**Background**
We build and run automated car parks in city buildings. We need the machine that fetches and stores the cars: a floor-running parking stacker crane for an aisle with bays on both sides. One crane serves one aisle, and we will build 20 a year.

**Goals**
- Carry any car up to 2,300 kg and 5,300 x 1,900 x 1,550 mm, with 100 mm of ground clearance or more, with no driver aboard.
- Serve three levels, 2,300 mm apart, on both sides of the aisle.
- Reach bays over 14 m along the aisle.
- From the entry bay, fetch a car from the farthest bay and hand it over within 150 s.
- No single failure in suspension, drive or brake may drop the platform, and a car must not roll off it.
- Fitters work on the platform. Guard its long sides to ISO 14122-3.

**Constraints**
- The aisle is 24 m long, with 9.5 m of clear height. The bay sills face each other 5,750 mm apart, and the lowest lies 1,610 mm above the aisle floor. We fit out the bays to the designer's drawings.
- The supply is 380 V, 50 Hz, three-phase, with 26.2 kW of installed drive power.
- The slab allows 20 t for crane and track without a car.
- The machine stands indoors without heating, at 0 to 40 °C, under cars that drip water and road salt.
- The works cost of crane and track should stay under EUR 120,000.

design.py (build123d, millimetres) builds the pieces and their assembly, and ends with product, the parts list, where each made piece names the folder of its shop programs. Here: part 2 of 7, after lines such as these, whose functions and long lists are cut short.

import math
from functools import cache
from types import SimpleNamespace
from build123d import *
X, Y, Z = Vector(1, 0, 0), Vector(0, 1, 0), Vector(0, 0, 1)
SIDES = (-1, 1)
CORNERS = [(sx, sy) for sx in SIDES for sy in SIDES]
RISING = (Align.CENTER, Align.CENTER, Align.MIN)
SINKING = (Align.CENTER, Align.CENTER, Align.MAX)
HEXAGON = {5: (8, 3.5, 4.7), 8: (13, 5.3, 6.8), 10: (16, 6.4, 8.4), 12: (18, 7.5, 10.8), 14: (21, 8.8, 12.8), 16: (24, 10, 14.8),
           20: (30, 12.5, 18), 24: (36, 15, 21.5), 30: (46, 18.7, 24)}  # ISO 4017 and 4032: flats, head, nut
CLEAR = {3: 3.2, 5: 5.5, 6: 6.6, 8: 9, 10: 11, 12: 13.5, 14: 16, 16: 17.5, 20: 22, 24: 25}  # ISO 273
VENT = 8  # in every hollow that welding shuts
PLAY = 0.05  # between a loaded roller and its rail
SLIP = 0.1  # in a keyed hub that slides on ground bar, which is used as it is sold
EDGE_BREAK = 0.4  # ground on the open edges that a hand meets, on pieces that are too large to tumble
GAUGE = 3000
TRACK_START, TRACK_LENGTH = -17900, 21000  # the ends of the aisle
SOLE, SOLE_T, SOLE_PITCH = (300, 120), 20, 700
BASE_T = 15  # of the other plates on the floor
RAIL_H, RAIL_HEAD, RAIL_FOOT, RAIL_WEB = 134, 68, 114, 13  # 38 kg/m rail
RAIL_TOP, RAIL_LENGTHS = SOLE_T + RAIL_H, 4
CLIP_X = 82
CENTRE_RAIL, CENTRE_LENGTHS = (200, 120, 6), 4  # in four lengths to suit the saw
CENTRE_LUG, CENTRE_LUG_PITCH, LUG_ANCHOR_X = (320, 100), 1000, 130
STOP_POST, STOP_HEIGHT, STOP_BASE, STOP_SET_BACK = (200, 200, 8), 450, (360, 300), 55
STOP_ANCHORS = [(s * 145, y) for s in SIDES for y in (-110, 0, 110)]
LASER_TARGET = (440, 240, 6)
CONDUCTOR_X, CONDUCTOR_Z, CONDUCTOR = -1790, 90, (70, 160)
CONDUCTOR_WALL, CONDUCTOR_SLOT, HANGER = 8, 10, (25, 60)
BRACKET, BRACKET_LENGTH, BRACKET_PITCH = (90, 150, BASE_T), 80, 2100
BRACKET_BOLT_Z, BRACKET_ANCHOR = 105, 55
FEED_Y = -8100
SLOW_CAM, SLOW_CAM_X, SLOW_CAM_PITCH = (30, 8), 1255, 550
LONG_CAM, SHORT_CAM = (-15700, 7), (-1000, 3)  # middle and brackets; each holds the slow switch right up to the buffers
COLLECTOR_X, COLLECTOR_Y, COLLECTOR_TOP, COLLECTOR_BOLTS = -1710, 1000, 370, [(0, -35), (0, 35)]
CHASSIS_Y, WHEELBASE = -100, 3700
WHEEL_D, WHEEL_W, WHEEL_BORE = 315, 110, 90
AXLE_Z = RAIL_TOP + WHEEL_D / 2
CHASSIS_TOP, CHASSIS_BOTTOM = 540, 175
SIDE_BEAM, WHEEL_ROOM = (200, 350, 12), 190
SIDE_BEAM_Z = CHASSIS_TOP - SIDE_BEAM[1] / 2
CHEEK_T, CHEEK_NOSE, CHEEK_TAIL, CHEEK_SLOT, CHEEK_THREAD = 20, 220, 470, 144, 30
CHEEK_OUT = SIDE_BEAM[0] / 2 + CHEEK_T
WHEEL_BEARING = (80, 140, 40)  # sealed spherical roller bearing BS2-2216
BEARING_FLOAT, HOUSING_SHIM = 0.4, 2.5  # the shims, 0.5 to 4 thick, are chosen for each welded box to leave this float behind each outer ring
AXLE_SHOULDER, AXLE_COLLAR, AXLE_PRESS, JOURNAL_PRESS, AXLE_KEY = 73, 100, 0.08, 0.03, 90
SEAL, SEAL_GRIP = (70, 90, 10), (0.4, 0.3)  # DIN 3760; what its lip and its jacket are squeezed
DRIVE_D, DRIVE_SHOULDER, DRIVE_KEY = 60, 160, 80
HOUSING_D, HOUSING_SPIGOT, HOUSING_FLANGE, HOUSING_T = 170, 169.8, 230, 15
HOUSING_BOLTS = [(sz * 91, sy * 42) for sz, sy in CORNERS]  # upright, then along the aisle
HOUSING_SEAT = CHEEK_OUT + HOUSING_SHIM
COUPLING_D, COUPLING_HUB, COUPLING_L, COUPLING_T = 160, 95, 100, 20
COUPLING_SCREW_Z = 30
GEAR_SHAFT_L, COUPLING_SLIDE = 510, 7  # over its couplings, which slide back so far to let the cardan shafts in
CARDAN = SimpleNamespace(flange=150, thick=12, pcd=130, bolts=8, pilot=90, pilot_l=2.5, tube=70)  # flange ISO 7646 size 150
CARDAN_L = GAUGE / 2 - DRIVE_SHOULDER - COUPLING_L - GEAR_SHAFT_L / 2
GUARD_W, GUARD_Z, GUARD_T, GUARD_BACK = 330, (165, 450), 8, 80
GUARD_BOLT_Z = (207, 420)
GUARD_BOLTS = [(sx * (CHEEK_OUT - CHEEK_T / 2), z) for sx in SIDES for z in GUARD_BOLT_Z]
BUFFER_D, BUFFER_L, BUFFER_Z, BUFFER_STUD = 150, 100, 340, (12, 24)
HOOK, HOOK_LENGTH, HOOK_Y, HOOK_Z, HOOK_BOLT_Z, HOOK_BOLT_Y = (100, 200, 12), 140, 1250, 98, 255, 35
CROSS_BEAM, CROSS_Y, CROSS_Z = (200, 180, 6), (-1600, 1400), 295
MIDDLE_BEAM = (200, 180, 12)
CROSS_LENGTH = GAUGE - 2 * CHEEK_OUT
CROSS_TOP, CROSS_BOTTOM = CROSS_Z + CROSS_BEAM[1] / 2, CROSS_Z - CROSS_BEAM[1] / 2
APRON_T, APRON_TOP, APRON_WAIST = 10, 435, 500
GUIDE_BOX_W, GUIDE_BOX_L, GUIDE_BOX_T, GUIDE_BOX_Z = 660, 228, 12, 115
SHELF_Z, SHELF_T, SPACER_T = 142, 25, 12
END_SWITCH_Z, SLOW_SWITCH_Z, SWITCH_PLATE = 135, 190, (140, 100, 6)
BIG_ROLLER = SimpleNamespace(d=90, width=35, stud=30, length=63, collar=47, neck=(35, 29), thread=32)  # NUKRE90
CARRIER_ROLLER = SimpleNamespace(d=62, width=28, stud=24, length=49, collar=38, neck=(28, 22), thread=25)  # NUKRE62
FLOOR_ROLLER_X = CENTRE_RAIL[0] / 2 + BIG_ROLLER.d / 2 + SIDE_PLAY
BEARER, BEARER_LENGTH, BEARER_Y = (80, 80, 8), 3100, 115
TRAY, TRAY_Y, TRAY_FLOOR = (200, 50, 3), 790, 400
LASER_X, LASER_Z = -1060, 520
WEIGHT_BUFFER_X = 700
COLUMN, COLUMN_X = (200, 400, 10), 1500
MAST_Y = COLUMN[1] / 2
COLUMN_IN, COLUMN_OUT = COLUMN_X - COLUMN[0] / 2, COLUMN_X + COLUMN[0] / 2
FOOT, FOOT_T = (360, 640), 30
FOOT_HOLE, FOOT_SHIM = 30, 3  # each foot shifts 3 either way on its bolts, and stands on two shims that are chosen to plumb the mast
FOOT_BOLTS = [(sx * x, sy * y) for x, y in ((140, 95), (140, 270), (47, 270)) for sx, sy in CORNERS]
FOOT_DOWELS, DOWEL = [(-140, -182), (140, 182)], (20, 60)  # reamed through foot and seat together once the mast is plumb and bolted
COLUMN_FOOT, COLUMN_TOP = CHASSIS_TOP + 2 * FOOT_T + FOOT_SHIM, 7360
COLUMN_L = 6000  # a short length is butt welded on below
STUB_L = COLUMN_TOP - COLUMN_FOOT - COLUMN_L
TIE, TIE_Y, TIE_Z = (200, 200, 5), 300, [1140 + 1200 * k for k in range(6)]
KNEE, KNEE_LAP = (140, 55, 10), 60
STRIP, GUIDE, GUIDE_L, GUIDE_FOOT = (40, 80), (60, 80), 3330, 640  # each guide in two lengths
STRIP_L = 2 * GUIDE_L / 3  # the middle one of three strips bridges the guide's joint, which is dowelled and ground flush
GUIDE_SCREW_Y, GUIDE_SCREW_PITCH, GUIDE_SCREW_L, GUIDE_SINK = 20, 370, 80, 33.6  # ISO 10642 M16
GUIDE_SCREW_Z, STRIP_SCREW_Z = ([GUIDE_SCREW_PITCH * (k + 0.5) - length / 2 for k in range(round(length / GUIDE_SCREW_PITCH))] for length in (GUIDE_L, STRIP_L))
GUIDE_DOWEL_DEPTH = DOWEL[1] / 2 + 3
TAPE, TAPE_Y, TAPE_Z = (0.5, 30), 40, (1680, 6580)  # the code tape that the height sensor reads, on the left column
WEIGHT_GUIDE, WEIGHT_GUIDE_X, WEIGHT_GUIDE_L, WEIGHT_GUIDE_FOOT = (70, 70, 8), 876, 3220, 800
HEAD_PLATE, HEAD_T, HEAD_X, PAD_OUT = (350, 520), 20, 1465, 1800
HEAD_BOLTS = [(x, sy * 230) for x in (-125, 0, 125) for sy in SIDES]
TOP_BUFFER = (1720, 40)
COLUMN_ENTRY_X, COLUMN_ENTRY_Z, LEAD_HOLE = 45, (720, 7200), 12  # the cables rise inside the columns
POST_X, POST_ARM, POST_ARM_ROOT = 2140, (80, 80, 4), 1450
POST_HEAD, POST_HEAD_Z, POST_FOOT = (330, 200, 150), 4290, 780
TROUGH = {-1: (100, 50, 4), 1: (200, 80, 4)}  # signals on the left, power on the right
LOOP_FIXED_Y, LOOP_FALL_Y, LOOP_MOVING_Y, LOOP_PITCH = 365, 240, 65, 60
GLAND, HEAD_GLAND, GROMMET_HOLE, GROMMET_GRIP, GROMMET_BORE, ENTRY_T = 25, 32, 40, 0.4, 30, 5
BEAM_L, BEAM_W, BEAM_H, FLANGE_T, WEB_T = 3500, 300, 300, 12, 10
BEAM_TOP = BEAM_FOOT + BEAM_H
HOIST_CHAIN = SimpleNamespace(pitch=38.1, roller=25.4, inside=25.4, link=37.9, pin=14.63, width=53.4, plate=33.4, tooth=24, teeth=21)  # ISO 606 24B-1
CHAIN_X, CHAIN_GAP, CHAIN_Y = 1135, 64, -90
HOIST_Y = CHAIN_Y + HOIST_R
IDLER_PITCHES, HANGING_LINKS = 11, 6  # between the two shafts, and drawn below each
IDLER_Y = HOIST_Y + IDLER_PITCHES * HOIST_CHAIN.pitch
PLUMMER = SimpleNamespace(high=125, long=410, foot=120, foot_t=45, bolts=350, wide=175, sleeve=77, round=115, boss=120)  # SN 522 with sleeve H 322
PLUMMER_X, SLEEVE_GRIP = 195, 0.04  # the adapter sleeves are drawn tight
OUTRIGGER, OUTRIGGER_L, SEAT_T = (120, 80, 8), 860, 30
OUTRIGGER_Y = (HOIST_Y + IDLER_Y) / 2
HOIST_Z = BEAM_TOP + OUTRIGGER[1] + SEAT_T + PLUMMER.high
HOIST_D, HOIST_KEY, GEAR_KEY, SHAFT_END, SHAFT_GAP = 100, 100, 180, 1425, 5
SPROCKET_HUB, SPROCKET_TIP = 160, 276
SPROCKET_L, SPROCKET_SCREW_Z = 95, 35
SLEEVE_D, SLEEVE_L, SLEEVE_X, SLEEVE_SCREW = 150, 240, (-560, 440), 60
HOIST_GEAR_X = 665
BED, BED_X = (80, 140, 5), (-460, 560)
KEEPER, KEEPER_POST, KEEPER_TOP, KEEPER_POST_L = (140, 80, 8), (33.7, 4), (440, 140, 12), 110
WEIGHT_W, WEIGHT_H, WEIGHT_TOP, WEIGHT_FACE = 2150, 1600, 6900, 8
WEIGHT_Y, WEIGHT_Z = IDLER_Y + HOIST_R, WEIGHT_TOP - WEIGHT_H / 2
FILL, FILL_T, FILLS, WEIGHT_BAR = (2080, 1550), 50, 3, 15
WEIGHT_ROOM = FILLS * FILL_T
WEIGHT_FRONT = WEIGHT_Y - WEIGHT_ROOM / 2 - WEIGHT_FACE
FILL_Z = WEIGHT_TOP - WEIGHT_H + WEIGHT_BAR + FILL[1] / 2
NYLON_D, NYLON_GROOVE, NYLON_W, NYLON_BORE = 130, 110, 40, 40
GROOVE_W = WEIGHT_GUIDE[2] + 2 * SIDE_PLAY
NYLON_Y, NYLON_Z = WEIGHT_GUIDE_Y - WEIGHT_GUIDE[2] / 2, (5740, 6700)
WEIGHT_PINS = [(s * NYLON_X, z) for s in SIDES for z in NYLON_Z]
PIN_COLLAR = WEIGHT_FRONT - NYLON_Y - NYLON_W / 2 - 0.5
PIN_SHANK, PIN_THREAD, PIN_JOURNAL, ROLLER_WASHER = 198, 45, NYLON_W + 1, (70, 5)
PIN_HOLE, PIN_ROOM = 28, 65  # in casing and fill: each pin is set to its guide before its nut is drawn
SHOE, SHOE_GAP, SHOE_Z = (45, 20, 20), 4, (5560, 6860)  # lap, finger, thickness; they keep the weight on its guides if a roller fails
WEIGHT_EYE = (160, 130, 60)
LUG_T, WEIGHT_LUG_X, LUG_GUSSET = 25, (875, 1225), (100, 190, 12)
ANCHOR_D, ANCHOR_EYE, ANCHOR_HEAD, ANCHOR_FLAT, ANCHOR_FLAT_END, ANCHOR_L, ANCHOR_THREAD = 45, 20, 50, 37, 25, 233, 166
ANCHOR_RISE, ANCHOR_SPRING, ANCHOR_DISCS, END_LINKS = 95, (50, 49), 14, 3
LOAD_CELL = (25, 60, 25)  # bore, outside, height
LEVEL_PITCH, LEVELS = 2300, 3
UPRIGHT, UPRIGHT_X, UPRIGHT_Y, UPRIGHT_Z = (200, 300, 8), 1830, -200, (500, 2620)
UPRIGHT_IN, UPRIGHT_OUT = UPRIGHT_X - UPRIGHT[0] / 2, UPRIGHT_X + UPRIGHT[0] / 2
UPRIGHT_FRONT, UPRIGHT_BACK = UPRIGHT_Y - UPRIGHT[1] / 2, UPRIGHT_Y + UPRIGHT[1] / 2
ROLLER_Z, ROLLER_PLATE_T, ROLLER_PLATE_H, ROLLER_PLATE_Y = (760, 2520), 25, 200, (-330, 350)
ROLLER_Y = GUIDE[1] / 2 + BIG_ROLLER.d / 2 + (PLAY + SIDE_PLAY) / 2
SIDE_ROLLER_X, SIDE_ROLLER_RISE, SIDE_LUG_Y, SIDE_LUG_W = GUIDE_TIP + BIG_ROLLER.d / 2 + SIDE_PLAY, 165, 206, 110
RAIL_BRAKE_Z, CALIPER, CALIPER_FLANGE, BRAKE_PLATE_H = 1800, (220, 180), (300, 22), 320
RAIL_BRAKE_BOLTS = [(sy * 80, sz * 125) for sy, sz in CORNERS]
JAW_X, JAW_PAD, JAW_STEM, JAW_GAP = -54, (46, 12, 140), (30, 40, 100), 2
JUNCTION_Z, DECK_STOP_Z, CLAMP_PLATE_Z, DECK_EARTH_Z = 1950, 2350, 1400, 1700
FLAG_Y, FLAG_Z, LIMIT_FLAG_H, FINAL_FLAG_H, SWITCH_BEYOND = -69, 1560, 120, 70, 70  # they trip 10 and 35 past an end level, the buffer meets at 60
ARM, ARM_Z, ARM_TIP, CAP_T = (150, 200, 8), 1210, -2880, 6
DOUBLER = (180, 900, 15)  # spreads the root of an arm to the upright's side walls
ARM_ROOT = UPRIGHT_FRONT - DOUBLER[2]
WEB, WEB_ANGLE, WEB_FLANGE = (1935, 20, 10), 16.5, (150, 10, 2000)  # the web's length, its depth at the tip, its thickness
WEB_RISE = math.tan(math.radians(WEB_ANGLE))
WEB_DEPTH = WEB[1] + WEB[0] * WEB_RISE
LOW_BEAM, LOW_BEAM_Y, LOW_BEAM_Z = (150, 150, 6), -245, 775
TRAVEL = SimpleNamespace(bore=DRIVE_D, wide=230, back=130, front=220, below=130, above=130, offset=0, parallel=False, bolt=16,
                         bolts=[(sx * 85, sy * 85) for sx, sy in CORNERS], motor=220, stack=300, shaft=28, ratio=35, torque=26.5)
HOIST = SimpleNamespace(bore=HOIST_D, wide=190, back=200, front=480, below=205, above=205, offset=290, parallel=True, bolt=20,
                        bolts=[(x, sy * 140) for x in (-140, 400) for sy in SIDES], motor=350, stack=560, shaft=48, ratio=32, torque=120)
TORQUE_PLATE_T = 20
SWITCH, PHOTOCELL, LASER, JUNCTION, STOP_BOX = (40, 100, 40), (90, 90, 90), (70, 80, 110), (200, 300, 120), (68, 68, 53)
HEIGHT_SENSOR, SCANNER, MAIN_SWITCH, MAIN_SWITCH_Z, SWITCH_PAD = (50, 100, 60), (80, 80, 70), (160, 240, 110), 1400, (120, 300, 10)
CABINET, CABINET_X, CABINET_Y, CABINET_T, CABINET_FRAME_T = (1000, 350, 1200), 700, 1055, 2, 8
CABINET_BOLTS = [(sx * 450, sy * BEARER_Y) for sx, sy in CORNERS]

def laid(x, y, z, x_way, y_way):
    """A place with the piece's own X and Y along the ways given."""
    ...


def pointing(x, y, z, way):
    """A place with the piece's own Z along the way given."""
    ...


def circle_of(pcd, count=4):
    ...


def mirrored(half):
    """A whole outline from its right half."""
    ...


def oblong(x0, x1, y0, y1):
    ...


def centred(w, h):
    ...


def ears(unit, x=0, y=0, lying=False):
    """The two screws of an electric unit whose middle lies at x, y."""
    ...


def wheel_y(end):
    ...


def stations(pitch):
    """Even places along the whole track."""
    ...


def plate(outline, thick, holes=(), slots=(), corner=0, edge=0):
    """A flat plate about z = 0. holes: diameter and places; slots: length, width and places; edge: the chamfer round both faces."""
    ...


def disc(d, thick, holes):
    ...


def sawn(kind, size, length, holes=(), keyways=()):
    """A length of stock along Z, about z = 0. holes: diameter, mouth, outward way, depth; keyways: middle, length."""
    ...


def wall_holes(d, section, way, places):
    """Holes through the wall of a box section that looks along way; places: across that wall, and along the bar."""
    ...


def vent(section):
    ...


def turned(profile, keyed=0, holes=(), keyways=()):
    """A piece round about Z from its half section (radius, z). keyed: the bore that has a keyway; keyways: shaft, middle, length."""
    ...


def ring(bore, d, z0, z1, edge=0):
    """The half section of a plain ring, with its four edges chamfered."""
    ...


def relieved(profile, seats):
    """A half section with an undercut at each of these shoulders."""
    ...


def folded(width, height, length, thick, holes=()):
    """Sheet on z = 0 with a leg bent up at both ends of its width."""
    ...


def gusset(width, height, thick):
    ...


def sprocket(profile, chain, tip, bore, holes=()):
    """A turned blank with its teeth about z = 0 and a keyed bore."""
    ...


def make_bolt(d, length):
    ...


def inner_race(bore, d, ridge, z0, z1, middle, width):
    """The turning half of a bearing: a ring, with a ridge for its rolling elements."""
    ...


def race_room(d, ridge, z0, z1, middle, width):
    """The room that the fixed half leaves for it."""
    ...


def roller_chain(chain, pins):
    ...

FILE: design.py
# ==== Gearmotors: hollow shaft along Z, mounting face toward +Z; the motor's parts rise from its flange ====

def last_wheel(g):
    """Radius, underside and thickness of the wheel on the hollow shaft."""
    return min(g.back, g.below, g.above) - 15, -25 if g.parallel else g.shaft / 2 + 7, 50 if g.parallel else 24


def motor_place(g):
    return laid(g.offset, 0, -g.wide / 2, -X, Y) if g.parallel else laid(g.front, g.offset, 0, Y, Z)


def make_gear_case(g):
    hub, inside = g.bore + 24, g.wide - 60
    with BuildPart() as case:
        with BuildSketch(Plane.XY.offset(-g.wide / 2)) as side:
            Polygon(*oblong(-g.back, g.front, -g.below, g.above), align=None)
            fillet(side.vertices().group_by(Axis.X)[0], 0.25 * g.back)
            if g.parallel:
                fillet(side.vertices().group_by(Axis.X)[-1], 0.4 * g.back)
        extrude(amount=g.wide)
        with BuildSketch(Plane.XY.offset(-inside / 2)) as room:
            Polygon(*oblong(12 - g.back, g.front - 12, 12 - g.below, g.above - 12), align=None)
            fillet(room.vertices(), 0.3 * g.back)
        extrude(amount=inside, mode=Mode.SUBTRACT)
        Cylinder(hub / 2 + 0.05, g.wide, mode=Mode.SUBTRACT)
        with Locations(motor_place(g)):
            Cylinder(g.shaft / 2 + 0.05, 30, align=SINKING, mode=Mode.SUBTRACT)
        with Locations(*((x, y, g.wide / 2) for x, y in g.bolts)):
            Cylinder(g.bolt / 2, 28, align=SINKING, mode=Mode.SUBTRACT)
    return case.part


def make_output_shaft(g):
    """Keyed; it slides on to its shaft, and bears on it at the two ends of its bore."""
    bore, hub, end, shoulder = (g.bore + SLIP) / 2, g.bore / 2 + 12, g.wide / 2, g.wide / 2 - 30.05
    r, z, thick = last_wheel(g)
    return turned([(bore, -end), (hub, -end), (hub, -shoulder), (hub + 6, -shoulder), (hub + 6, z), (r, z), (r, z + thick),
                   (hub + 6, z + thick), (hub + 6, shoulder), (hub, shoulder), (hub, end), (bore, end), (bore, shoulder), (bore + 0.5, shoulder),
                   (bore + 0.5, -shoulder), (bore, -shoulder)], keyed=g.bore)


def terminal_box(g):
    """Width, top and middle of the motor's terminal box, which stands on +Y."""
    return 0.55 * g.motor, g.motor / 2 + 55, 0.78 * g.stack if g.parallel else 0.6 * g.stack


def make_motor(g):
    """Finned frame with its stator, end shields and terminal box."""
    core, (box, top, middle) = 0.43 * g.motor, terminal_box(g)
    with BuildPart() as motor:
        Cylinder(core, g.stack, align=RISING)
        Cylinder(g.motor / 2, 15, align=RISING)
        with BuildSketch(Plane.XY.offset(30)):
            with PolarLocations((core + g.motor / 2) / 2 - 2, 20, 9):
                Rectangle(g.motor / 2 - core + 3, 5)
        extrude(amount=g.stack - 45)
        with Locations((0, (top + core - 30) / 2, middle)):
            Box(box, top - core + 30, box)
        with Locations((0, 0, 25)):
            Cylinder(0.25 * g.motor, g.stack - 50, align=RISING, mode=Mode.SUBTRACT)
        Cylinder(g.shaft / 2 + 0.05, g.stack, align=RISING, mode=Mode.SUBTRACT)
    return motor.part


def make_rotor(g):
    """Shaft with the input gear, the cage, and the stub for brake and encoder."""
    r, z, thick = last_wheel(g)
    a, cage = g.shaft / 2, 0.25 * g.motor - 0.5
    if g.parallel:
        gear, face, tip = g.offset - r - 0.2, -g.wide / 2 - z, -g.wide / 2 - z - thick
    else:
        gear, face, tip = a + 6, r - g.front, r - g.front - 22
    return turned([(0, tip), (gear, tip), (gear, face), (a, face), (a, 25.05), (cage, 25.05), (cage, g.stack - 25.05), (a, g.stack - 25.05),
                   (a, g.stack + 0.25 * g.motor), (6, g.stack + 0.25 * g.motor), (6, g.stack + 0.25 * g.motor + 30), (0, g.stack + 0.25 * g.motor + 30)])


def make_motor_brake(g):
    return turned(ring(g.shaft + 0.2, 0.72 * g.motor, g.stack, g.stack + 0.25 * g.motor + 1))


def make_encoder(g):
    z = g.stack + 0.25 * g.motor + 1
    return turned([(6.05, z), (29, z), (29, z + 45), (0, z + 45), (0, z + 31), (6.05, z + 31)])


def make_cowl(g):
    r, end, core = g.motor / 2 - 2, g.stack + 0.25 * g.motor + 60, 0.43 * g.motor
    shell = turned([(core, g.stack - 12), (r, g.stack - 12), (r, end - 15), (r - 15, end), (0, end), (0, end - 2), (r - 16, end - 2),
                    (r - 2, end - 16), (r - 2, g.stack - 2), (core, g.stack - 2)])
    with BuildPart() as cowl:
        add(shell)
        with BuildSketch(Plane.XY.offset(end)):
            with PolarLocations(0.55 * r, 12):
                SlotOverall(0.45 * r, 9)
            Circle(LEAD_HOLE / 2)
        extrude(amount=-2, mode=Mode.SUBTRACT)
        with Locations(pointing(0, r, g.stack + 0.125 * g.motor, Y)):
            Cylinder(LEAD_HOLE / 2, 10, mode=Mode.SUBTRACT)
    return cowl.part


# ==== Track ====

def make_sole_plate():  # it is bedded on grout; the studs under it, which are cast into the floor, are left out
    return plate(centred(*SOLE), SOLE_T, [(16, [(s * CLIP_X, 0) for s in SIDES])])


def make_rail():
    foot, web, head = RAIL_FOOT / 2, RAIL_WEB / 2, RAIL_HEAD / 2
    with BuildPart() as rail:
        with BuildSketch() as section:
            Polygon(*mirrored([(foot, 0), (foot, 9), (web, 24), (web, 92), (head, 101), (head, RAIL_H)]), align=None)
            fillet(section.vertices().group_by(Axis.Y)[-1], 13)
        extrude(amount=TRACK_LENGTH / RAIL_LENGTHS / 2, both=True)
    return rail.part


def make_rail_clip():
    """A forged clip with its captive M16 bolt; the nose, toward -X, bears on the rail's foot."""
    heel = RAIL_FOOT / 2 - CLIP_X
    bolt = make_bolt(16, 45)
    with BuildPart() as clip:
        with BuildSketch(Plane.XZ):
            Polygon((heel, 0), (32, 0), (32, 16), (22, 26), (heel - 12, 26), (heel - 17, 20), (heel - 17, 9 + 17 * 15 / 50.5), (heel, 9), align=None)
        extrude(amount=32, both=True)
        with Locations((0, 0, 26)):
            add(bolt)
    return clip.part


def make_centre_rail():
    return sawn("box", CENTRE_RAIL, TRACK_LENGTH / CENTRE_LENGTHS)


def make_centre_lug():
    return plate(centred(*CENTRE_LUG), BASE_T, [(CLEAR[16], [(s * LUG_ANCHOR_X, 0) for s in SIDES])])


def make_floor_anchor():  # the 125 mm that it reaches into the concrete are left out
    """Stud, washer and nut of an M16 anchor."""
    with BuildPart() as anchor:
        Cylinder(8, 42, align=RISING)
        with Locations((0, 0, BASE_T)):
            Cylinder(15, 3, align=RISING)
        with BuildSketch(Plane.XY.offset(BASE_T + 3)):
            RegularPolygon(HEXAGON[16][0] / 2, 6, major_radius=False)
        extrude(amount=HEXAGON[16][2])
    return anchor.part


def make_stop_base():
    return plate(centred(*STOP_BASE), BASE_T, [(CLEAR[16], STOP_ANCHORS)])


def make_stop_post():
    tube = sawn("box", STOP_POST, STOP_HEIGHT)
    with BuildPart() as post:
        add(tube)
        chamfer(post.edges().group_by(Axis.Z)[-1], EDGE_BREAK)
    return post.part


def make_laser_target():
    return plate(centred(*LASER_TARGET[:2]), LASER_TARGET[2], edge=EDGE_BREAK)


def make_floor_bracket():
    wall = BRACKET[2]
    return sawn("angle", BRACKET, BRACKET_LENGTH, [(CLEAR[16], (BRACKET_ANCHOR, 0, 0), -Y, wall), (CLEAR[10], (0, BRACKET_BOLT_Z, 0), -X, wall)])


def slow_cam(brackets):
    return sawn("rect", SLOW_CAM, (brackets - 1) * SLOW_CAM_PITCH + BRACKET_LENGTH)


def make_slow_cam():
    return slow_cam(SHORT_CAM[1])


def make_long_cam():
    return slow_cam(LONG_CAM[1])


def make_conductor_housing():
    """Runs along Z, shut on top; its slot looks down, toward -Y, and is too narrow for a finger. The feed box and the hangers are on -X."""
    (w, h), wall, slot = CONDUCTOR, CONDUCTOR_WALL, CONDUCTOR_SLOT / 2
    middle = TRACK_START + TRACK_LENGTH / 2
    with BuildPart() as housing:
        with BuildSketch():
            Polygon(*mirrored([(w / 2 - wall, h - wall), (w / 2 - wall, wall), (slot, wall), (slot, 0), (w / 2, 0), (w / 2, h)]), align=None)
        extrude(amount=TRACK_LENGTH / 2, both=True)
        with Locations((-w / 2 - 45, h / 2 + 25, middle - FEED_Y)):
            Box(90, h + 50, 320)
        with Locations(*((-(w + HANGER[0]) / 2, h / 2, middle - y) for y in stations(BRACKET_PITCH))):
            Box(HANGER[0], h, HANGER[1])
        with Locations(*(pointing(-w / 2, BRACKET_BOLT_Z - CONDUCTOR_Z, middle - y, -X) for y in stations(BRACKET_PITCH))):
            Cylinder(5, HANGER[0], align=RISING, mode=Mode.SUBTRACT)
    return housing.part


def make_conductor_bars():
    """Three phases, neutral and earth."""
    with BuildPart() as bars:
        with BuildSketch():
            with Locations(*((s * (CONDUCTOR[0] / 2 - 9), y) for s, ys in ((-1, (55, 90, 125)), (1, (70, 110))) for y in ys)):
                Rectangle(2, 14)
        extrude(amount=TRACK_LENGTH / 2, both=True)
    return bars.part


def make_collector():  # its head floats 10 mm either way on the trolley, and is drawn fast to it
    """The trolley with its shoes runs in the housing; its arm reaches under the slot to the head, which is towed. z = 0 is the head's top."""
    floor, aside, drop = CONDUCTOR_Z - COLLECTOR_TOP, CONDUCTOR_X - COLLECTOR_X, 40
    with BuildPart() as collector:
        Box(60, 140, 100, align=SINKING)
        Box(24, 100, drop - floor, align=SINKING)
        with Locations((aside / 2, 0, floor - drop)):
            Box(-aside, 100, 24, align=RISING)
        with Locations((aside, 0, floor - drop)):
            Box(CONDUCTOR_SLOT - 2, 100, 2 * drop, align=RISING)
        with Locations((aside, 0, floor + drop)):
            Box(CONDUCTOR[0] - 20 - 2 * PLAY, 260, 100, align=RISING)
        with Locations(*COLLECTOR_BOLTS):
            Cylinder(4, 20, align=SINKING, mode=Mode.SUBTRACT)
    return collector.part


# ==== Chassis ====

def make_side_beam():
    hooks = [(HOOK_BOLT_Z - SIDE_BEAM_Z, s * HOOK_Y + t * HOOK_BOLT_Y) for s, t in CORNERS]
    buffers = [(0, s * (LOW_BEAM_Y - CHASSIS_Y)) for s in SIDES]
    return sawn("box", SIDE_BEAM, WHEELBASE - 2 * WHEEL_ROOM, wall_holes(12, SIDE_BEAM, -X, hooks) + wall_holes(BUFFER_STUD[0], SIDE_BEAM, Y, buffers))


def cheek_plate(bore):
    """The wheel, pressed on its axle with its bearings, rolls in and out through the slot toward +X."""
    low, high = CHASSIS_BOTTOM - AXLE_Z, CHASSIS_TOP - AXLE_Z
    blank = plate(oblong(-CHEEK_TAIL, CHEEK_NOSE, low, high), CHEEK_T, [(bore, [(0, 0)]), (12, [(y, z) for z, y in HOUSING_BOLTS])])
    with BuildPart() as cheek:
        add(blank)
        with Locations((CHEEK_NOSE / 2, 0)):
            Box(CHEEK_NOSE, CHEEK_SLOT, CHEEK_T, mode=Mode.SUBTRACT)
    return cheek.part


def make_wheel_cheek():
    blank = cheek_plate(HOUSING_D)
    with BuildPart() as cheek:
        add(blank)
        with Locations(*(pointing(CHEEK_NOSE, z - AXLE_Z, 0, X) for z in GUARD_BOLT_Z)):
            Cylinder(5, CHEEK_THREAD, align=SINKING, mode=Mode.SUBTRACT)
    return cheek.part


def make_wheel_lid():
    return plate(centred(SIDE_BEAM[0], WHEEL_ROOM + CHEEK_NOSE), CHEEK_T)


def make_end_plate():
    """The guard's bolts hold it across the slots of the two cheeks."""
    holes = [(CLEAR[10], [(x, z - BUFFER_Z) for x, z in GUARD_BOLTS]), (BUFFER_STUD[0], [(0, 0)])]
    return plate(oblong(-CHEEK_OUT - CHEEK_T / 2, CHEEK_OUT + CHEEK_T / 2, CHASSIS_BOTTOM - BUFFER_Z, GUARD_Z[1] - BUFFER_Z), CHEEK_T, holes)


GUARD_MIDDLE = sum(GUARD_Z) / 2
GUARD_HOLES = [(CLEAR[10], [(x, z - GUARD_MIDDLE) for x, z in GUARD_BOLTS]), (CLEAR[BUFFER_STUD[0]], [(0, BUFFER_Z - GUARD_MIDDLE)])]


def make_wheel_guard():
    return folded(GUARD_W, GUARD_BACK, GUARD_Z[1] - GUARD_Z[0], GUARD_T, holes=GUARD_HOLES)


def make_cross_beam():
    return sawn("box", CROSS_BEAM, CROSS_LENGTH, vent(CROSS_BEAM))


def make_middle_beam():
    return sawn("box", MIDDLE_BEAM, GAUGE - SIDE_BEAM[0], vent(MIDDLE_BEAM) + wall_holes(BUFFER_STUD[0], MIDDLE_BEAM, Y, [(0, s * WEIGHT_BUFFER_X) for s in SIDES]))


def make_apron():
    """The shaped face of a cross beam: deep at the wheels, waisted toward the guide box."""
    end, box = CROSS_LENGTH / 2, GUIDE_BOX_W / 2
    half = [(box, SHELF_Z), (box, CROSS_BOTTOM), (APRON_WAIST, CROSS_BOTTOM), (end, CHASSIS_BOTTOM), (end, APRON_TOP), (APRON_WAIST, CROSS_TOP)]
    return plate(mirrored([(x, z - CROSS_Z) for x, z in half]), APRON_T, edge=EDGE_BREAK)


def make_guide_box_front():
    notch, end = CENTRE_RAIL[0] / 2 + 10, GUIDE_BOX_W / 2
    half = [(notch, SHELF_Z), (notch, GUIDE_BOX_Z), (end, GUIDE_BOX_Z), (end, CROSS_TOP)]
    return plate(mirrored([(x, z - CROSS_Z) for x, z in half]), GUIDE_BOX_T)


def make_guide_box_side():
    outline = oblong(-GUIDE_BOX_L / 2, GUIDE_BOX_L / 2, GUIDE_BOX_Z - CROSS_Z, CROSS_TOP - CROSS_Z)
    return plate(outline, GUIDE_BOX_T, [(5, ears(SWITCH, 0, END_SWITCH_Z - CROSS_Z, lying=True))])


ROLLER_BORE, CARRIER_ROLLER_BORE = BIG_ROLLER.neck[0] + SLIP, CARRIER_ROLLER.neck[0] + SLIP


def make_roller_shelf():
    return plate(centred(GUIDE_BOX_W - 2 * GUIDE_BOX_T, GUIDE_BOX_L), SHELF_T, [(ROLLER_BORE, [(s * FLOOR_ROLLER_X, 0) for s in SIDES])])


def make_roller_spacer():
    return disc(65, SPACER_T, [(BIG_ROLLER.neck[0] + 0.5, [(0, 0)])])


def make_rail_hook():
    return sawn("angle", HOOK, HOOK_LENGTH, [(CLEAR[12], (0, HOOK_BOLT_Z - HOOK_Z, s * HOOK_BOLT_Y), -X, HOOK[2]) for s in SIDES])


def make_seat_plate():
    return plate(centred(*FOOT), FOOT_T, [(24, FOOT_BOLTS), (DOWEL[0], FOOT_DOWELS)])


def make_bearer():
    return sawn("box", BEARER, BEARER_LENGTH, wall_holes(8, BEARER, Y, [(0, CABINET_X + x) for x, y in CABINET_BOLTS if y > 0]))


def make_cable_tray():
    return sawn("channel", TRAY, GAUGE - SIDE_BEAM[0])


def make_tow_arm():
    return plate(oblong(-30, -COLLECTOR_X - GAUGE / 2 - SIDE_BEAM[0] / 2, -55, 55), 8, [(CLEAR[8], COLLECTOR_BOLTS)])


def make_laser_stand():
    return plate(oblong(-50, 50, CROSS_TOP - LASER_Z, 70), 10, [(5, ears(LASER))])


def make_switch_plate():
    w, h, thick = SWITCH_PLATE
    return plate(oblong(-w / 2, w / 2, -SWITCH[0] / 2, h - SWITCH[0] / 2), thick, [(5, ears(SWITCH, lying=True))])


def torque_plate(g, outline_ends, low, high):
    """The plate that a gear case is bolted to; the shaft drops into its slot."""
    (x0, x1), slot = outline_ends, g.bore / 2 + 6
    outline = [(x0, low), (x1, low), (x1, high), (slot, high), (slot, -slot), (-slot, -slot), (-slot, high), (x0, high)]
    return plate(outline, TORQUE_PLATE_T, [(CLEAR[g.bolt], g.bolts)])


def make_travel_torque_plate():
    return torque_plate(TRAVEL, (CROSS_Y[1] + CROSS_BEAM[0] / 2 - wheel_y(1), 125), -120, 120)


def wheel_profile():
    return ring(WHEEL_BORE, WHEEL_D, -WHEEL_W / 2, WHEEL_W / 2, 3)


def make_wheel():
    return turned(wheel_profile(), keyed=WHEEL_BORE)


def axle_profile(driven):
    """From the outer end to the inner one, which takes the drive."""
    journal, seat, end = (WHEEL_BEARING[0] + JOURNAL_PRESS) / 2, (WHEEL_BORE + AXLE_PRESS) / 2, AXLE_SHOULDER + WHEEL_BEARING[2]
    half = [(0, -end), (journal - 1, -end), (journal, 1 - end), (journal, -AXLE_SHOULDER), (seat - 1, -AXLE_SHOULDER), (seat - 1, -WHEEL_W / 2 - 4),
            (seat, -WHEEL_W / 2), (seat, WHEEL_W / 2), (AXLE_COLLAR / 2, WHEEL_W / 2), (AXLE_COLLAR / 2, AXLE_SHOULDER), (journal, AXLE_SHOULDER),
            (journal, end - 1), (journal - 1, end)]
    if not driven:
        return [*half, (0, end)]
    tip = DRIVE_SHOULDER + COUPLING_L - 2
    return [*half, (SEAL[0] / 2, end), (SEAL[0] / 2, DRIVE_SHOULDER - 4), (SEAL[0] / 2 - 1.5, DRIVE_SHOULDER), (DRIVE_D / 2, DRIVE_SHOULDER),
            (DRIVE_D / 2, tip - 1), (DRIVE_D / 2 - 1, tip), (0, tip)]


AXLE_SEATS = [WHEEL_BEARING[0] + JOURNAL_PRESS, WHEEL_BORE + AXLE_PRESS, SEAL[0], DRIVE_D]
AXLE_KEYWAYS = [(WHEEL_BORE, 0, AXLE_KEY), (DRIVE_D, DRIVE_SHOULDER + COUPLING_L / 2, DRIVE_KEY)]


def make_front_axle():
    return turned(relieved(axle_profile(False), AXLE_SEATS), keyways=AXLE_KEYWAYS[:1])


def make_drive_axle():
    return turned(relieved(axle_profile(True), AXLE_SEATS), keyways=AXLE_KEYWAYS)


def make_wheel_bearing_inner():
    bore, _, wide = WHEEL_BEARING
    return turned(inner_race(bore, 98, 126, 0, wide, wide / 2, wide - 12))


def make_wheel_bearing_outer():
    _, d, wide = WHEEL_BEARING
    room = race_room(98, 126, 0, wide, wide / 2, wide - 12)
    with BuildPart() as outer:
        Cylinder(d / 2, wide, align=RISING)
        fillet(outer.edges().filter_by(GeomType.CIRCLE), 2)
        add(room, mode=Mode.SUBTRACT)
        with Locations((0, 0, 0), (0, 0, wide)):
            Cylinder(61, 4, mode=Mode.SUBTRACT)  # the seals lie deep
    return outer.part


def housing_profile(sealed):
    """The flange lies on its shim at z = 0; the bearing stops on a shoulder."""
    mouth, seat, spigot = AXLE_SHOULDER - HOUSING_SEAT, WHEEL_BEARING[1] / 2, HOUSING_SPIGOT / 2
    shoulder = mouth + WHEEL_BEARING[2] + BEARING_FLOAT
    half = [(seat - 8, shoulder), (seat, shoulder), (seat, mouth + 1), (seat + 1, mouth), (spigot - 1, mouth), (spigot, mouth + 1), (spigot, 0),
            (HOUSING_FLANGE / 2, 0), (HOUSING_FLANGE / 2, HOUSING_T - 1), (HOUSING_FLANGE / 2 - 1, HOUSING_T)]
    if not sealed:
        return [(0, -2), (seat - 8, -2), *half, (0, HOUSING_T)]
    lip, floor = SEAL[0] / 2 + 3, HOUSING_T - SEAL[2]
    return [(lip, -2), (seat - 8, -2), *half, (SEAL[1] / 2 + 1, HOUSING_T), (SEAL[1] / 2, HOUSING_T - 1), (SEAL[1] / 2, floor), (lip, floor)]


HOUSING_HOLES = [(CLEAR[12], (x, y, HOUSING_T), Z, HOUSING_T) for x, y in HOUSING_BOLTS]


def make_bearing_cap():
    return turned(relieved(housing_profile(False), [HOUSING_SPIGOT]), holes=HOUSING_HOLES)


def make_seal_housing():
    return turned(relieved(housing_profile(True), [HOUSING_SPIGOT]), holes=HOUSING_HOLES)


def make_housing_shim():
    return disc(HOUSING_FLANGE, HOUSING_SHIM, [(HOUSING_D + 1, [(0, 0)]), (CLEAR[12], HOUSING_BOLTS)])


def make_shaft_seal():
    return turned(ring(SEAL[0] - SEAL_GRIP[0], SEAL[1] + SEAL_GRIP[1], 0, SEAL[2], 1))


def coupling_profile():
    """Its pilot centres the cardan shaft's flange."""
    bore, hub, flange, back = (DRIVE_D + SLIP) / 2, COUPLING_HUB / 2, COUPLING_D / 2, COUPLING_L - COUPLING_T
    pilot, end = (CARDAN.pilot - PLAY) / 2, COUPLING_L + CARDAN.pilot_l
    return [(bore + 1, 0), (hub - 1, 0), (hub, 1), (hub, back), (flange, back), (flange, COUPLING_L - 1), (flange - 1, COUPLING_L),
            (pilot, COUPLING_L), (pilot, end - 0.5), (pilot - 0.5, end), (bore + 1, end), (bore, end - 1), (bore, 1)]


CARDAN_BOLTS = circle_of(CARDAN.pcd, CARDAN.bolts)
COUPLING_HOLES = [(12, (x, y, COUPLING_L), Z, COUPLING_T) for x, y in CARDAN_BOLTS] + [(10, (0, COUPLING_HUB / 2, COUPLING_SCREW_Z), Y, 25)]


def make_half_coupling():
    return turned(coupling_profile(), keyed=DRIVE_D, holes=COUPLING_HOLES)


def make_cardan_shaft():  # its two joints and its spline take up what the welded chassis strays; they are drawn fast
    c, ear, cross, yoke = CARDAN, (16, 32, 70), 80, 130
    with BuildPart() as shaft:
        Cylinder(c.tube / 2, CARDAN_L - 2 * yoke)
        with Locations((0, 0, CARDAN_L / 2 - yoke)):
            Cylinder(c.tube / 2 + 8, 260, align=SINKING)  # the spline's sleeve
        with Locations(*(pointing(0, 0, -s * CARDAN_L / 2, s * Z) for s in SIDES)):
            Cylinder(c.flange / 2, c.thick, align=RISING)
            with Locations((0, 0, c.thick), (0, 0, yoke)):
                Cylinder(49, 20, align=RISING)
            for turn, foot in ((0, 30), (90, yoke - ear[2])):
                with Locations((0, 0, foot)), PolarLocations(38, 2, turn):
                    Box(*ear, align=RISING)
                with Locations((0, 0, cross)):
                    Cylinder(12, 96, rotation=(90, turn, 0))
            Cylinder(c.pilot / 2, c.pilot_l + 0.5, align=RISING, mode=Mode.SUBTRACT)
            with Locations(*CARDAN_BOLTS):
                Cylinder(6.1, c.thick, align=RISING, mode=Mode.SUBTRACT)
    return shaft.part


GEAR_SHAFT_KEYWAYS = [(k * (GEAR_SHAFT_L - COUPLING_L) / 2, DRIVE_KEY) for k in (-1, 0, 1)]


def make_gear_shaft():
    return sawn("round", (DRIVE_D,), GEAR_SHAFT_L - 2 * COUPLING_SLIDE, keyways=GEAR_SHAFT_KEYWAYS)


# ==== Mast ====

def make_foot_plate():
    return plate(centred(*FOOT), FOOT_T, [(FOOT_HOLE, FOOT_BOLTS), (DOWEL[0], FOOT_DOWELS)])


def make_foot_shim():
    """Lies under one half of a foot."""
    return plate(oblong(-FOOT[0] / 2, FOOT[0] / 2, 5, FOOT[1] / 2), FOOT_SHIM, [(FOOT_HOLE, [(x, y) for x, y in FOOT_BOLTS + FOOT_DOWELS if y > 0])])


def make_column_stub():
    entries = [(s * COLUMN_ENTRY_X, COLUMN_ENTRY_Z[0] - COLUMN_FOOT - STUB_L / 2) for s in SIDES]
    return sawn("box", COLUMN, STUB_L, wall_holes(GROMMET_HOLE, COLUMN, Y, entries))


LIFT_SWITCHES = (FLAG_Z - SWITCH_BEYOND, FLAG_Z + (LEVELS - 1) * LEVEL_PITCH + SWITCH_BEYOND)


def make_column():
    middle = COLUMN_TOP - COLUMN_L / 2
    switches = [(0, z - middle) for z in LIFT_SWITCHES]
    holes = wall_holes(5, COLUMN, -Y, [at for x, z in switches for at in ears(SWITCH, x, z)]) + wall_holes(LEAD_HOLE, COLUMN, -Y, switches)
    return sawn("box", COLUMN, COLUMN_L, holes + wall_holes(HEAD_GLAND, COLUMN, Y, [(0, COLUMN_ENTRY_Z[1] - middle)]))


def make_tie():
    return sawn("box", TIE, 2 * COLUMN_IN, vent(TIE))


def make_tie_knee():
    """Laps the backs of a column and a tie; +X runs along the tie."""
    length, flare, thick = KNEE
    half = [(-KNEE_LAP, TIE[1] / 2 + flare), (0, TIE[1] / 2 + flare), (length, TIE[1] / 2)]
    return plate([*half, *((x, -y) for x, y in reversed(half))], thick)


def make_head_plate():
    return plate(centred(*HEAD_PLATE), HEAD_T, [(CLEAR[20], HEAD_BOLTS)])


def make_guide_strip():
    return sawn("rect", STRIP, STRIP_L, [(16, (STRIP[0] / 2, GUIDE_SCREW_Y, z), X, STRIP[0]) for z in STRIP_SCREW_Z])


def make_guide_rail():
    """The screws stand off the middle, beside the side roller's path."""
    bar = sawn("rect", GUIDE, GUIDE_L, [(DOWEL[0], (0, 0, s * GUIDE_L / 2), s * Z, GUIDE_DOWEL_DEPTH) for s in SIDES])
    with BuildPart() as rail:
        add(bar)
        with Locations(*(pointing(GUIDE[0] / 2, GUIDE_SCREW_Y, z, X) for z in GUIDE_SCREW_Z)):
            CounterSinkHole(CLEAR[16] / 2, GUIDE_SINK / 2, GUIDE[0], 90)
    return rail.part


def make_code_tape():
    return sawn("rect", TAPE, TAPE_Z[1] - TAPE_Z[0])


def make_weight_guide():
    return sawn("angle", WEIGHT_GUIDE, WEIGHT_GUIDE_L)


POST_ARM_L, POST_STAY_L = POST_X + POST_HEAD[0] / 2 - POST_ARM_ROOT, POST_X + TROUGH[-1][0] / 2 - POST_ARM_ROOT
POST_HEAD_HOLES = [(GLAND, [(k * LOOP_PITCH, LOOP_FIXED_Y - COLUMN[1]) for k in (-1, 0, 1)])]


def make_post_arm():
    return sawn("box", POST_ARM, POST_ARM_L)


def make_post_stay():
    return sawn("box", POST_ARM, POST_STAY_L)


def make_post_head():
    sheet = folded(POST_HEAD[0], POST_HEAD[2], POST_HEAD[1], ENTRY_T, holes=POST_HEAD_HOLES)
    with BuildPart() as head:
        add(sheet)
        tips = head.edges().filter_by(Axis.Y).group_by(Axis.Z)[-1]
        chamfer(head.faces().filter_by(Plane.XZ).edges() + tips, EDGE_BREAK)
    return head.part


def make_signal_trough():
    return sawn("channel", TROUGH[-1], POST_HEAD_Z - POST_FOOT)


def make_power_trough():
    return sawn("channel", TROUGH[1], POST_HEAD_Z - POST_FOOT)


# ==== Top beam and hoist ====

WEB_H, RIB_W = BEAM_H - 2 * FLANGE_T, (BEAM_W - WEB_T) / 2


def make_beam_flange():
    return plate(centred(BEAM_L, BEAM_W), FLANGE_T, edge=EDGE_BREAK)


def make_beam_web():
    return plate(centred(BEAM_L, WEB_H), WEB_T)


def make_beam_rib():
    return plate(centred(RIB_W, WEB_H), WEB_T)


def make_beam_pad():
    buffers = [(TOP_BUFFER[0] - HEAD_X, s * (MAST_Y - TOP_BUFFER[1])) for s in SIDES]
    return plate(oblong(-HEAD_PLATE[0] / 2, PAD_OUT - HEAD_X, -HEAD_PLATE[1] / 2, HEAD_PLATE[1] / 2), HEAD_T, [(CLEAR[20], HEAD_BOLTS), (BUFFER_STUD[0], buffers)],
                 edge=EDGE_BREAK)


def make_outrigger():
    return sawn("box", OUTRIGGER, OUTRIGGER_L)


def make_block_seat():
    holes = [(0, y - OUTRIGGER_Y + s * PLUMMER.bolts / 2) for y in (HOIST_Y, IDLER_Y) for s in SIDES]
    return plate(centred(OUTRIGGER[0], OUTRIGGER_L), SEAT_T, [(24, holes)])


def make_hoist_bed():
    return sawn("box", BED, BED_X[1] - BED_X[0])


def make_hoist_torque_plate():
    return torque_plate(HOIST, (-185, 445), BEAM_TOP - HOIST_Z, 185)

def make_plummer_housing():
    p = PLUMMER
    room = race_room(125, 180, -p.sleeve / 2 - 0.05, p.sleeve / 2 + 0.05, 0, 53)
    with BuildPart() as block:
        with BuildSketch():
            Circle(p.round)
            Polygon(*mirrored([(p.round + 20, -p.high), (p.round, 0)]), align=None)
        extrude(amount=p.wide / 2, both=True)
        with Locations((0, p.foot_t / 2 - p.high, 0)):
            Box(p.long, p.foot_t, p.foot)
        with Locations((0, 0, 0)):
            Box(2 * p.round + 50, 70, p.foot - 40)  # the lugs of cap and base
        with Locations(pointing(0, p.boss, 0, Y)):
            Cylinder(22, 20, align=SINKING)
            Cylinder(6, 24, align=SINKING, mode=Mode.SUBTRACT)
        with Locations(*(pointing(s * p.bolts / 2, -p.high, 0, Y) for s in SIDES)):
            Cylinder(CLEAR[24] / 2 + 0.5, p.foot_t, align=RISING, mode=Mode.SUBTRACT)
        add(room, mode=Mode.SUBTRACT)
        Cylinder(HOIST_D / 2 + 0.25, p.wide, mode=Mode.SUBTRACT)  # its seals run on the bare shaft
    return block.part


def make_plummer_sleeve():
    return turned(inner_race(HOIST_D - SLEEVE_GRIP, 125, 180, -PLUMMER.sleeve / 2, PLUMMER.sleeve / 2, 0, 53))


def sprocket_profile():
    """The short hub meets its twin; a set screw in the long one holds the sprocket along its shaft."""
    bore, hub, tip, half = HOIST_D / 2, SPROCKET_HUB / 2, SPROCKET_TIP / 2, HOIST_CHAIN.tooth / 2
    back, front = -CHAIN_GAP / 2, SPROCKET_L - CHAIN_GAP / 2
    return [(bore + 1, back), (hub, back), (hub, -half), (tip - 12, -half), (tip, 3 - half), (tip, half - 3), (tip - 12, half), (hub, half),
            (hub, front - 12), (hub - 12, front), (bore + 1, front), (bore, front - 1), (bore, back + 1)]


def make_hoist_sprocket():
    return sprocket(sprocket_profile(), HOIST_CHAIN, SPROCKET_TIP, HOIST_D, [(12, (0, SPROCKET_HUB / 2, SPROCKET_SCREW_Z), Y, 35)])


# Each hoist shaft: its two ends and its keys, across the aisle
HOIST_SHAFTS = {
    "left": (-SHAFT_END, SLEEVE_X[0] - SHAFT_GAP, [-CHAIN_X, SLEEVE_X[0] - SLEEVE_SCREW]),
    "middle": (SLEEVE_X[0] + SHAFT_GAP, SLEEVE_X[1] - SHAFT_GAP, [SLEEVE_X[0] + SLEEVE_SCREW, SLEEVE_X[1] - SLEEVE_SCREW]),
    "right": (SLEEVE_X[1] + SHAFT_GAP, SHAFT_END, [SLEEVE_X[1] + SLEEVE_SCREW, HOIST_GEAR_X, CHAIN_X]),
    "idler": (2 * CHAIN_X - SHAFT_END, SHAFT_END, [CHAIN_X]),
}


def hoist_shaft_stock(which):
    """Length and keyways."""
    start, end, keys = HOIST_SHAFTS[which]
    return end - start, [(x - (start + end) / 2, GEAR_KEY if x == HOIST_GEAR_X else HOIST_KEY) for x in keys]


def hoist_shaft(which):
    length, keyways = hoist_shaft_stock(which)
    return sawn("round", (HOIST_D,), length, keyways=keyways)


def make_left_shaft():
    return hoist_shaft("left")


def make_middle_shaft():
    return hoist_shaft("middle")


def make_right_shaft():
    return hoist_shaft("right")


def make_idler_shaft():
    return hoist_shaft("idler")


def sleeve_profile():
    return ring(HOIST_D, SLEEVE_D, -SLEEVE_L / 2, SLEEVE_L / 2, 2)


SLEEVE_HOLES = [(12, (0, SLEEVE_D / 2, s * SLEEVE_SCREW), Y, 30) for s in SIDES]


def make_sleeve_coupling():
    return turned(sleeve_profile(), keyed=HOIST_D, holes=SLEEVE_HOLES)


def make_keeper_top():
    return plate(centred(*KEEPER_TOP[:2]), KEEPER_TOP[2], [(CLEAR[12], [(s * PLUMMER_X, 0) for s in SIDES])], corner=15, edge=EDGE_BREAK)


def make_chain_keeper():
    """Stands just clear of the chains, so that they can't ride up the teeth."""
    return sawn("box", KEEPER, KEEPER_TOP[1] - 20)


def make_keeper_post():
    return sawn("tube", KEEPER_POST, KEEPER_POST_L)


def anchor_profile():
    r, tip = ANCHOR_D / 2, -ANCHOR_L
    return [(0, tip), (10, tip), (12, tip + 2), (12, -ANCHOR_HEAD - 8), (r, -ANCHOR_HEAD), (r, ANCHOR_EYE - 3), (r - 3, ANCHOR_EYE), (0, ANCHOR_EYE)]


ANCHOR_HOLE = (HOIST_CHAIN.pin + 0.12, (0, ANCHOR_FLAT / 2, 0), Y, ANCHOR_FLAT)


def make_chain_anchor():
    """An M24 rod with a tongue for the chain's end pin, which lies along Y."""
    blank = turned(anchor_profile(), holes=[ANCHOR_HOLE])
    with BuildPart() as anchor:
        add(blank)
        with Locations(*((0, s * (ANCHOR_FLAT + 10) / 2, 0) for s in SIDES)):
            Box(ANCHOR_D, 10, 2 * ANCHOR_FLAT_END, mode=Mode.SUBTRACT)
    return anchor.part


def make_chain_end():
    """The connecting link and the first links of a hoist chain, along +X from the anchor's eye."""
    return roller_chain(HOIST_CHAIN, [Vector(k * HOIST_CHAIN.pitch, 0) for k in range(END_LINKS + 1)])


def make_hoist_chain():  # the links of its two hanging runs, whose lengths change with the lift, are drawn as strands
    """A hoist chain where it lies in the driven sprocket, at the origin, and in the idler along +X."""
    c, step = HOIST_CHAIN, 360 / HOIST_CHAIN.teeth
    seat = lambda k: Vector(c.pitch / 2 / math.sin(math.pi / c.teeth), 0).rotate(Axis.Z, k * step)
    front, top = c.teeth // 2, c.teeth // 4
    pins = [seat(front) - k * c.pitch * Y for k in range(HANGING_LINKS, 0, -1)] + [seat(k) for k in range(front, top, -1)]
    pins += [seat(top) + k * c.pitch * X for k in range(IDLER_PITCHES)] + [seat(k) + IDLER_PITCHES * c.pitch * X for k in range(top, -1, -1)]
    return roller_chain(c, pins + [pins[-1] - k * c.pitch * Y for k in range(1, HANGING_LINKS + 1)])


def make_load_cell():
    bore, d, high = LOAD_CELL
    return turned(ring(bore, d, 0, high, 1))


def make_anchor_spring():
    """A stack of disc springs, nested in pairs, which shares the load between twin chains."""
    d, high = ANCHOR_SPRING
    rim = [(d / 2 - 2 * (k % 2), high * k / ANCHOR_DISCS) for k in range(ANCHOR_DISCS + 1)]
    return turned([(12.7, 0), *rim, (12.7, high)])


# ==== Counterweight ====

def make_weight_face():
    return plate(centred(WEIGHT_W, WEIGHT_H), WEIGHT_FACE, [(PIN_HOLE, [(x, z - WEIGHT_Z) for x, z in WEIGHT_PINS])])


def make_weight_fill():
    return plate(centred(*FILL), FILL_T, [(PIN_ROOM, [(x, z - FILL_Z) for x, z in WEIGHT_PINS])])


def make_weight_long_bar():
    return sawn("rect", (WEIGHT_ROOM, WEIGHT_BAR), WEIGHT_W)


def make_weight_side_bar():
    return sawn("rect", (WEIGHT_BAR, WEIGHT_ROOM), WEIGHT_H - 2 * WEIGHT_BAR)


def make_weight_lug():
    half = WEIGHT_ROOM / 2 + WEIGHT_FACE
    return plate(oblong(WEIGHT_LUG_X[0] - CHAIN_X, WEIGHT_LUG_X[1] - CHAIN_X, -half, half), LUG_T, [(CLEAR[24], [(s * CHAIN_GAP / 2, 0) for s in SIDES])])


def make_lug_gusset():
    return gusset(*LUG_GUSSET)


def make_weight_eye():
    """The weight is lifted by it when the crane is erected."""
    w, h, hole = WEIGHT_EYE
    with BuildPart() as eye:
        with BuildSketch(Plane.XY.offset(-LUG_T / 2)):
            Polygon(*mirrored([(w / 2, 0), (hole, h - hole)]), align=None)
            with Locations((0, h - hole)):
                Circle(hole)
                Circle(hole / 2, mode=Mode.SUBTRACT)
        extrude(amount=LUG_T)
    return eye.part


def make_weight_shoe():
    """Its slot, open toward +X, straddles the guide's leg, whose tip lies at the origin."""
    (lap, finger, thick), slot, face = SHOE, WEIGHT_GUIDE[2] / 2 + SHOE_GAP, WEIGHT_FRONT - NYLON_Y
    back = -SHOE_GAP - finger
    return plate([(back, -slot - finger), (lap, -slot - finger), (lap, -slot), (-SHOE_GAP, -slot), (-SHOE_GAP, slot), (lap, slot), (lap, face), (back, face)], thick)


PIN_TOP = PIN_COLLAR + PIN_JOURNAL


def weight_pin_profile():
    """The collar lies on the casing at z = 0; the shank ties the plates together."""
    journal, tip = NYLON_BORE / 2 - 0.15, -PIN_SHANK
    return [(0, tip), (10, tip), (12, tip + 2), (12, 0), (30, 0), (30, PIN_COLLAR), (journal, PIN_COLLAR), (journal, PIN_TOP - 1), (journal - 1, PIN_TOP), (0, PIN_TOP)]


def make_weight_pin():
    return turned(weight_pin_profile(), holes=[(12, (0, 0, PIN_TOP), Z, 28)])


def nylon_profile():
    bore, rim, root, half, groove = NYLON_BORE / 2, NYLON_D / 2, NYLON_GROOVE / 2, NYLON_W / 2, GROOVE_W / 2
    return [(bore + 1, -half), (rim - 2, -half), (rim, 2 - half), (rim, -groove), (root, -groove), (root, groove), (rim, groove),
            (rim, half - 2), (rim - 2, half), (bore + 1, half), (bore, half - 1), (bore, 1 - half)]


def make_weight_roller():
    return turned(nylon_profile())


def make_roller_washer():
    return disc(*ROLLER_WASHER, [(CLEAR[12], [(0, 0)])])


# ==== Carriage and deck ====

UPRIGHT_MIDDLE = sum(UPRIGHT_Z) / 2


def make_upright():
    units = ears(JUNCTION, 0, JUNCTION_Z - UPRIGHT_MIDDLE) + ears(STOP_BOX, 0, DECK_STOP_Z - UPRIGHT_MIDDLE)
    return sawn("box", UPRIGHT, UPRIGHT_Z[1] - UPRIGHT_Z[0], wall_holes(5, UPRIGHT, X, units))


def make_upright_cap():
    return plate(centred(UPRIGHT[0] - 4, UPRIGHT[1] - 4), CAP_T, corner=14)


def make_doubler():
    return plate(centred(*DOUBLER[:2]), DOUBLER[2])


def make_roller_plate():
    outline = oblong(ROLLER_PLATE_Y[0] - MAST_Y, ROLLER_PLATE_Y[1] - MAST_Y, -ROLLER_PLATE_H / 2, ROLLER_PLATE_H / 2)
    return plate(outline, ROLLER_PLATE_T, [(ROLLER_BORE, [(s * ROLLER_Y, 0) for s in SIDES])])


def make_side_roller_lug():
    half, top, lip = ROLLER_PLATE_H / 2, SIDE_ROLLER_RISE + 42, 1 - ROLLER_PLATE_T
    outline = [(0, -half), (SIDE_LUG_W, -half), (SIDE_LUG_W, half), (60, top), (lip, top), (lip, half + 2), (0, half + 2)]
    return plate(outline, ROLLER_PLATE_T, [(ROLLER_BORE, [(SIDE_ROLLER_X - UPRIGHT_IN, SIDE_ROLLER_RISE)])])


def make_roller_gusset():
    return plate([(0, 0), (UPRIGHT[0] - 20, 0), (SIDE_LUG_W, SIDE_LUG_Y - UPRIGHT_BACK), (0, SIDE_LUG_Y - UPRIGHT_BACK)], 12)


def make_brake_plate():
    """The rail brake goes in through its window, from outside."""
    outline = oblong(ROLLER_PLATE_Y[0] - MAST_Y, ROLLER_PLATE_Y[1] - MAST_Y, -BRAKE_PLATE_H / 2, BRAKE_PLATE_H / 2)
    blank = plate(outline, ROLLER_PLATE_T, [(16, RAIL_BRAKE_BOLTS)])
    with BuildPart() as bracket:
        add(blank)
        with BuildSketch():
            RectangleRounded(CALIPER[0] + 8, CALIPER[1] + 8, 8)
        extrude(amount=ROLLER_PLATE_T, both=True, mode=Mode.SUBTRACT)
        with Locations(*((x, y, ROLLER_PLATE_T / 2) for x, y in ears(HEIGHT_SENSOR, TAPE_Y - MAST_Y))):
            Cylinder(2.5, 14, align=SINKING, mode=Mode.SUBTRACT)
    return bracket.part


def make_rail_brake():
    """Springs close its jaws on the guide rail and a solenoid opens them: it holds the deck level and arrests a fall. Its flange lies on x = 0, with X outward."""
    half, jaw, (flange, thick) = CALIPER[0] / 2, GUIDE[1] / 2 + JAW_GAP + JAW_PAD[1], CALIPER_FLANGE
    with BuildPart() as brake:
        with BuildSketch():
            Polygon((60, -half), (60, half), (-80, half), (-80, jaw), (-thick, jaw), (-thick, -jaw), (-80, -jaw), (-80, -half), align=None)
        extrude(amount=CALIPER[1] / 2, both=True)
        with BuildSketch(Plane.YZ):
            Rectangle(CALIPER[0], flange)
            with Locations(*RAIL_BRAKE_BOLTS):
                Circle(CLEAR[16] / 2 + 1, mode=Mode.SUBTRACT)
        extrude(amount=thick)
        with Locations(pointing(60, 0, 0, X)):
            Cylinder(65, 120, align=RISING)
        with Locations((JAW_X, 0, 0)):
            Box(JAW_STEM[0] + 0.1, 2 * (jaw + JAW_STEM[1] + 1), JAW_STEM[2] + 0.1, mode=Mode.SUBTRACT)
    return brake.part


def make_rail_brake_jaw():
    """Its lining lies in y = 0 and closes toward -Y."""
    with BuildPart() as jaw:
        Box(*JAW_PAD, align=(Align.CENTER, Align.MIN, Align.CENTER))
        with Locations((0, JAW_PAD[1], 0)):
            Box(*JAW_STEM, align=(Align.CENTER, Align.MIN, Align.CENTER))
    return jaw.part


def make_arm():
    return sawn("box", ARM, ARM_ROOT - ARM_TIP, wall_holes(VENT, ARM, -X, [(0, 300)]))


def make_arm_cap():
    return plate(centred(ARM[0] - 4, ARM[1] - 4), CAP_T, corner=14)


def make_arm_web():
    length, tip, thick = WEB
    return plate([(0, 0), (length, 0), (length, tip), (0, WEB_DEPTH)], thick, [(200, [(330, 220)]), (130, [(800, 160)])])


def make_web_flange():
    """Its +Z end is sawn aslant to bear on the doubler."""
    width, thick, length = WEB_FLANGE
    half, lean = thick / 2, thick / 2 * WEB_RISE
    with BuildPart() as flange:
        with BuildSketch(Plane.YZ):
            Polygon((-half, -length / 2), (half, -length / 2), (half, length / 2 + lean), (-half, length / 2 - lean), align=None)
        extrude(amount=width / 2, both=True)
    return flange.part
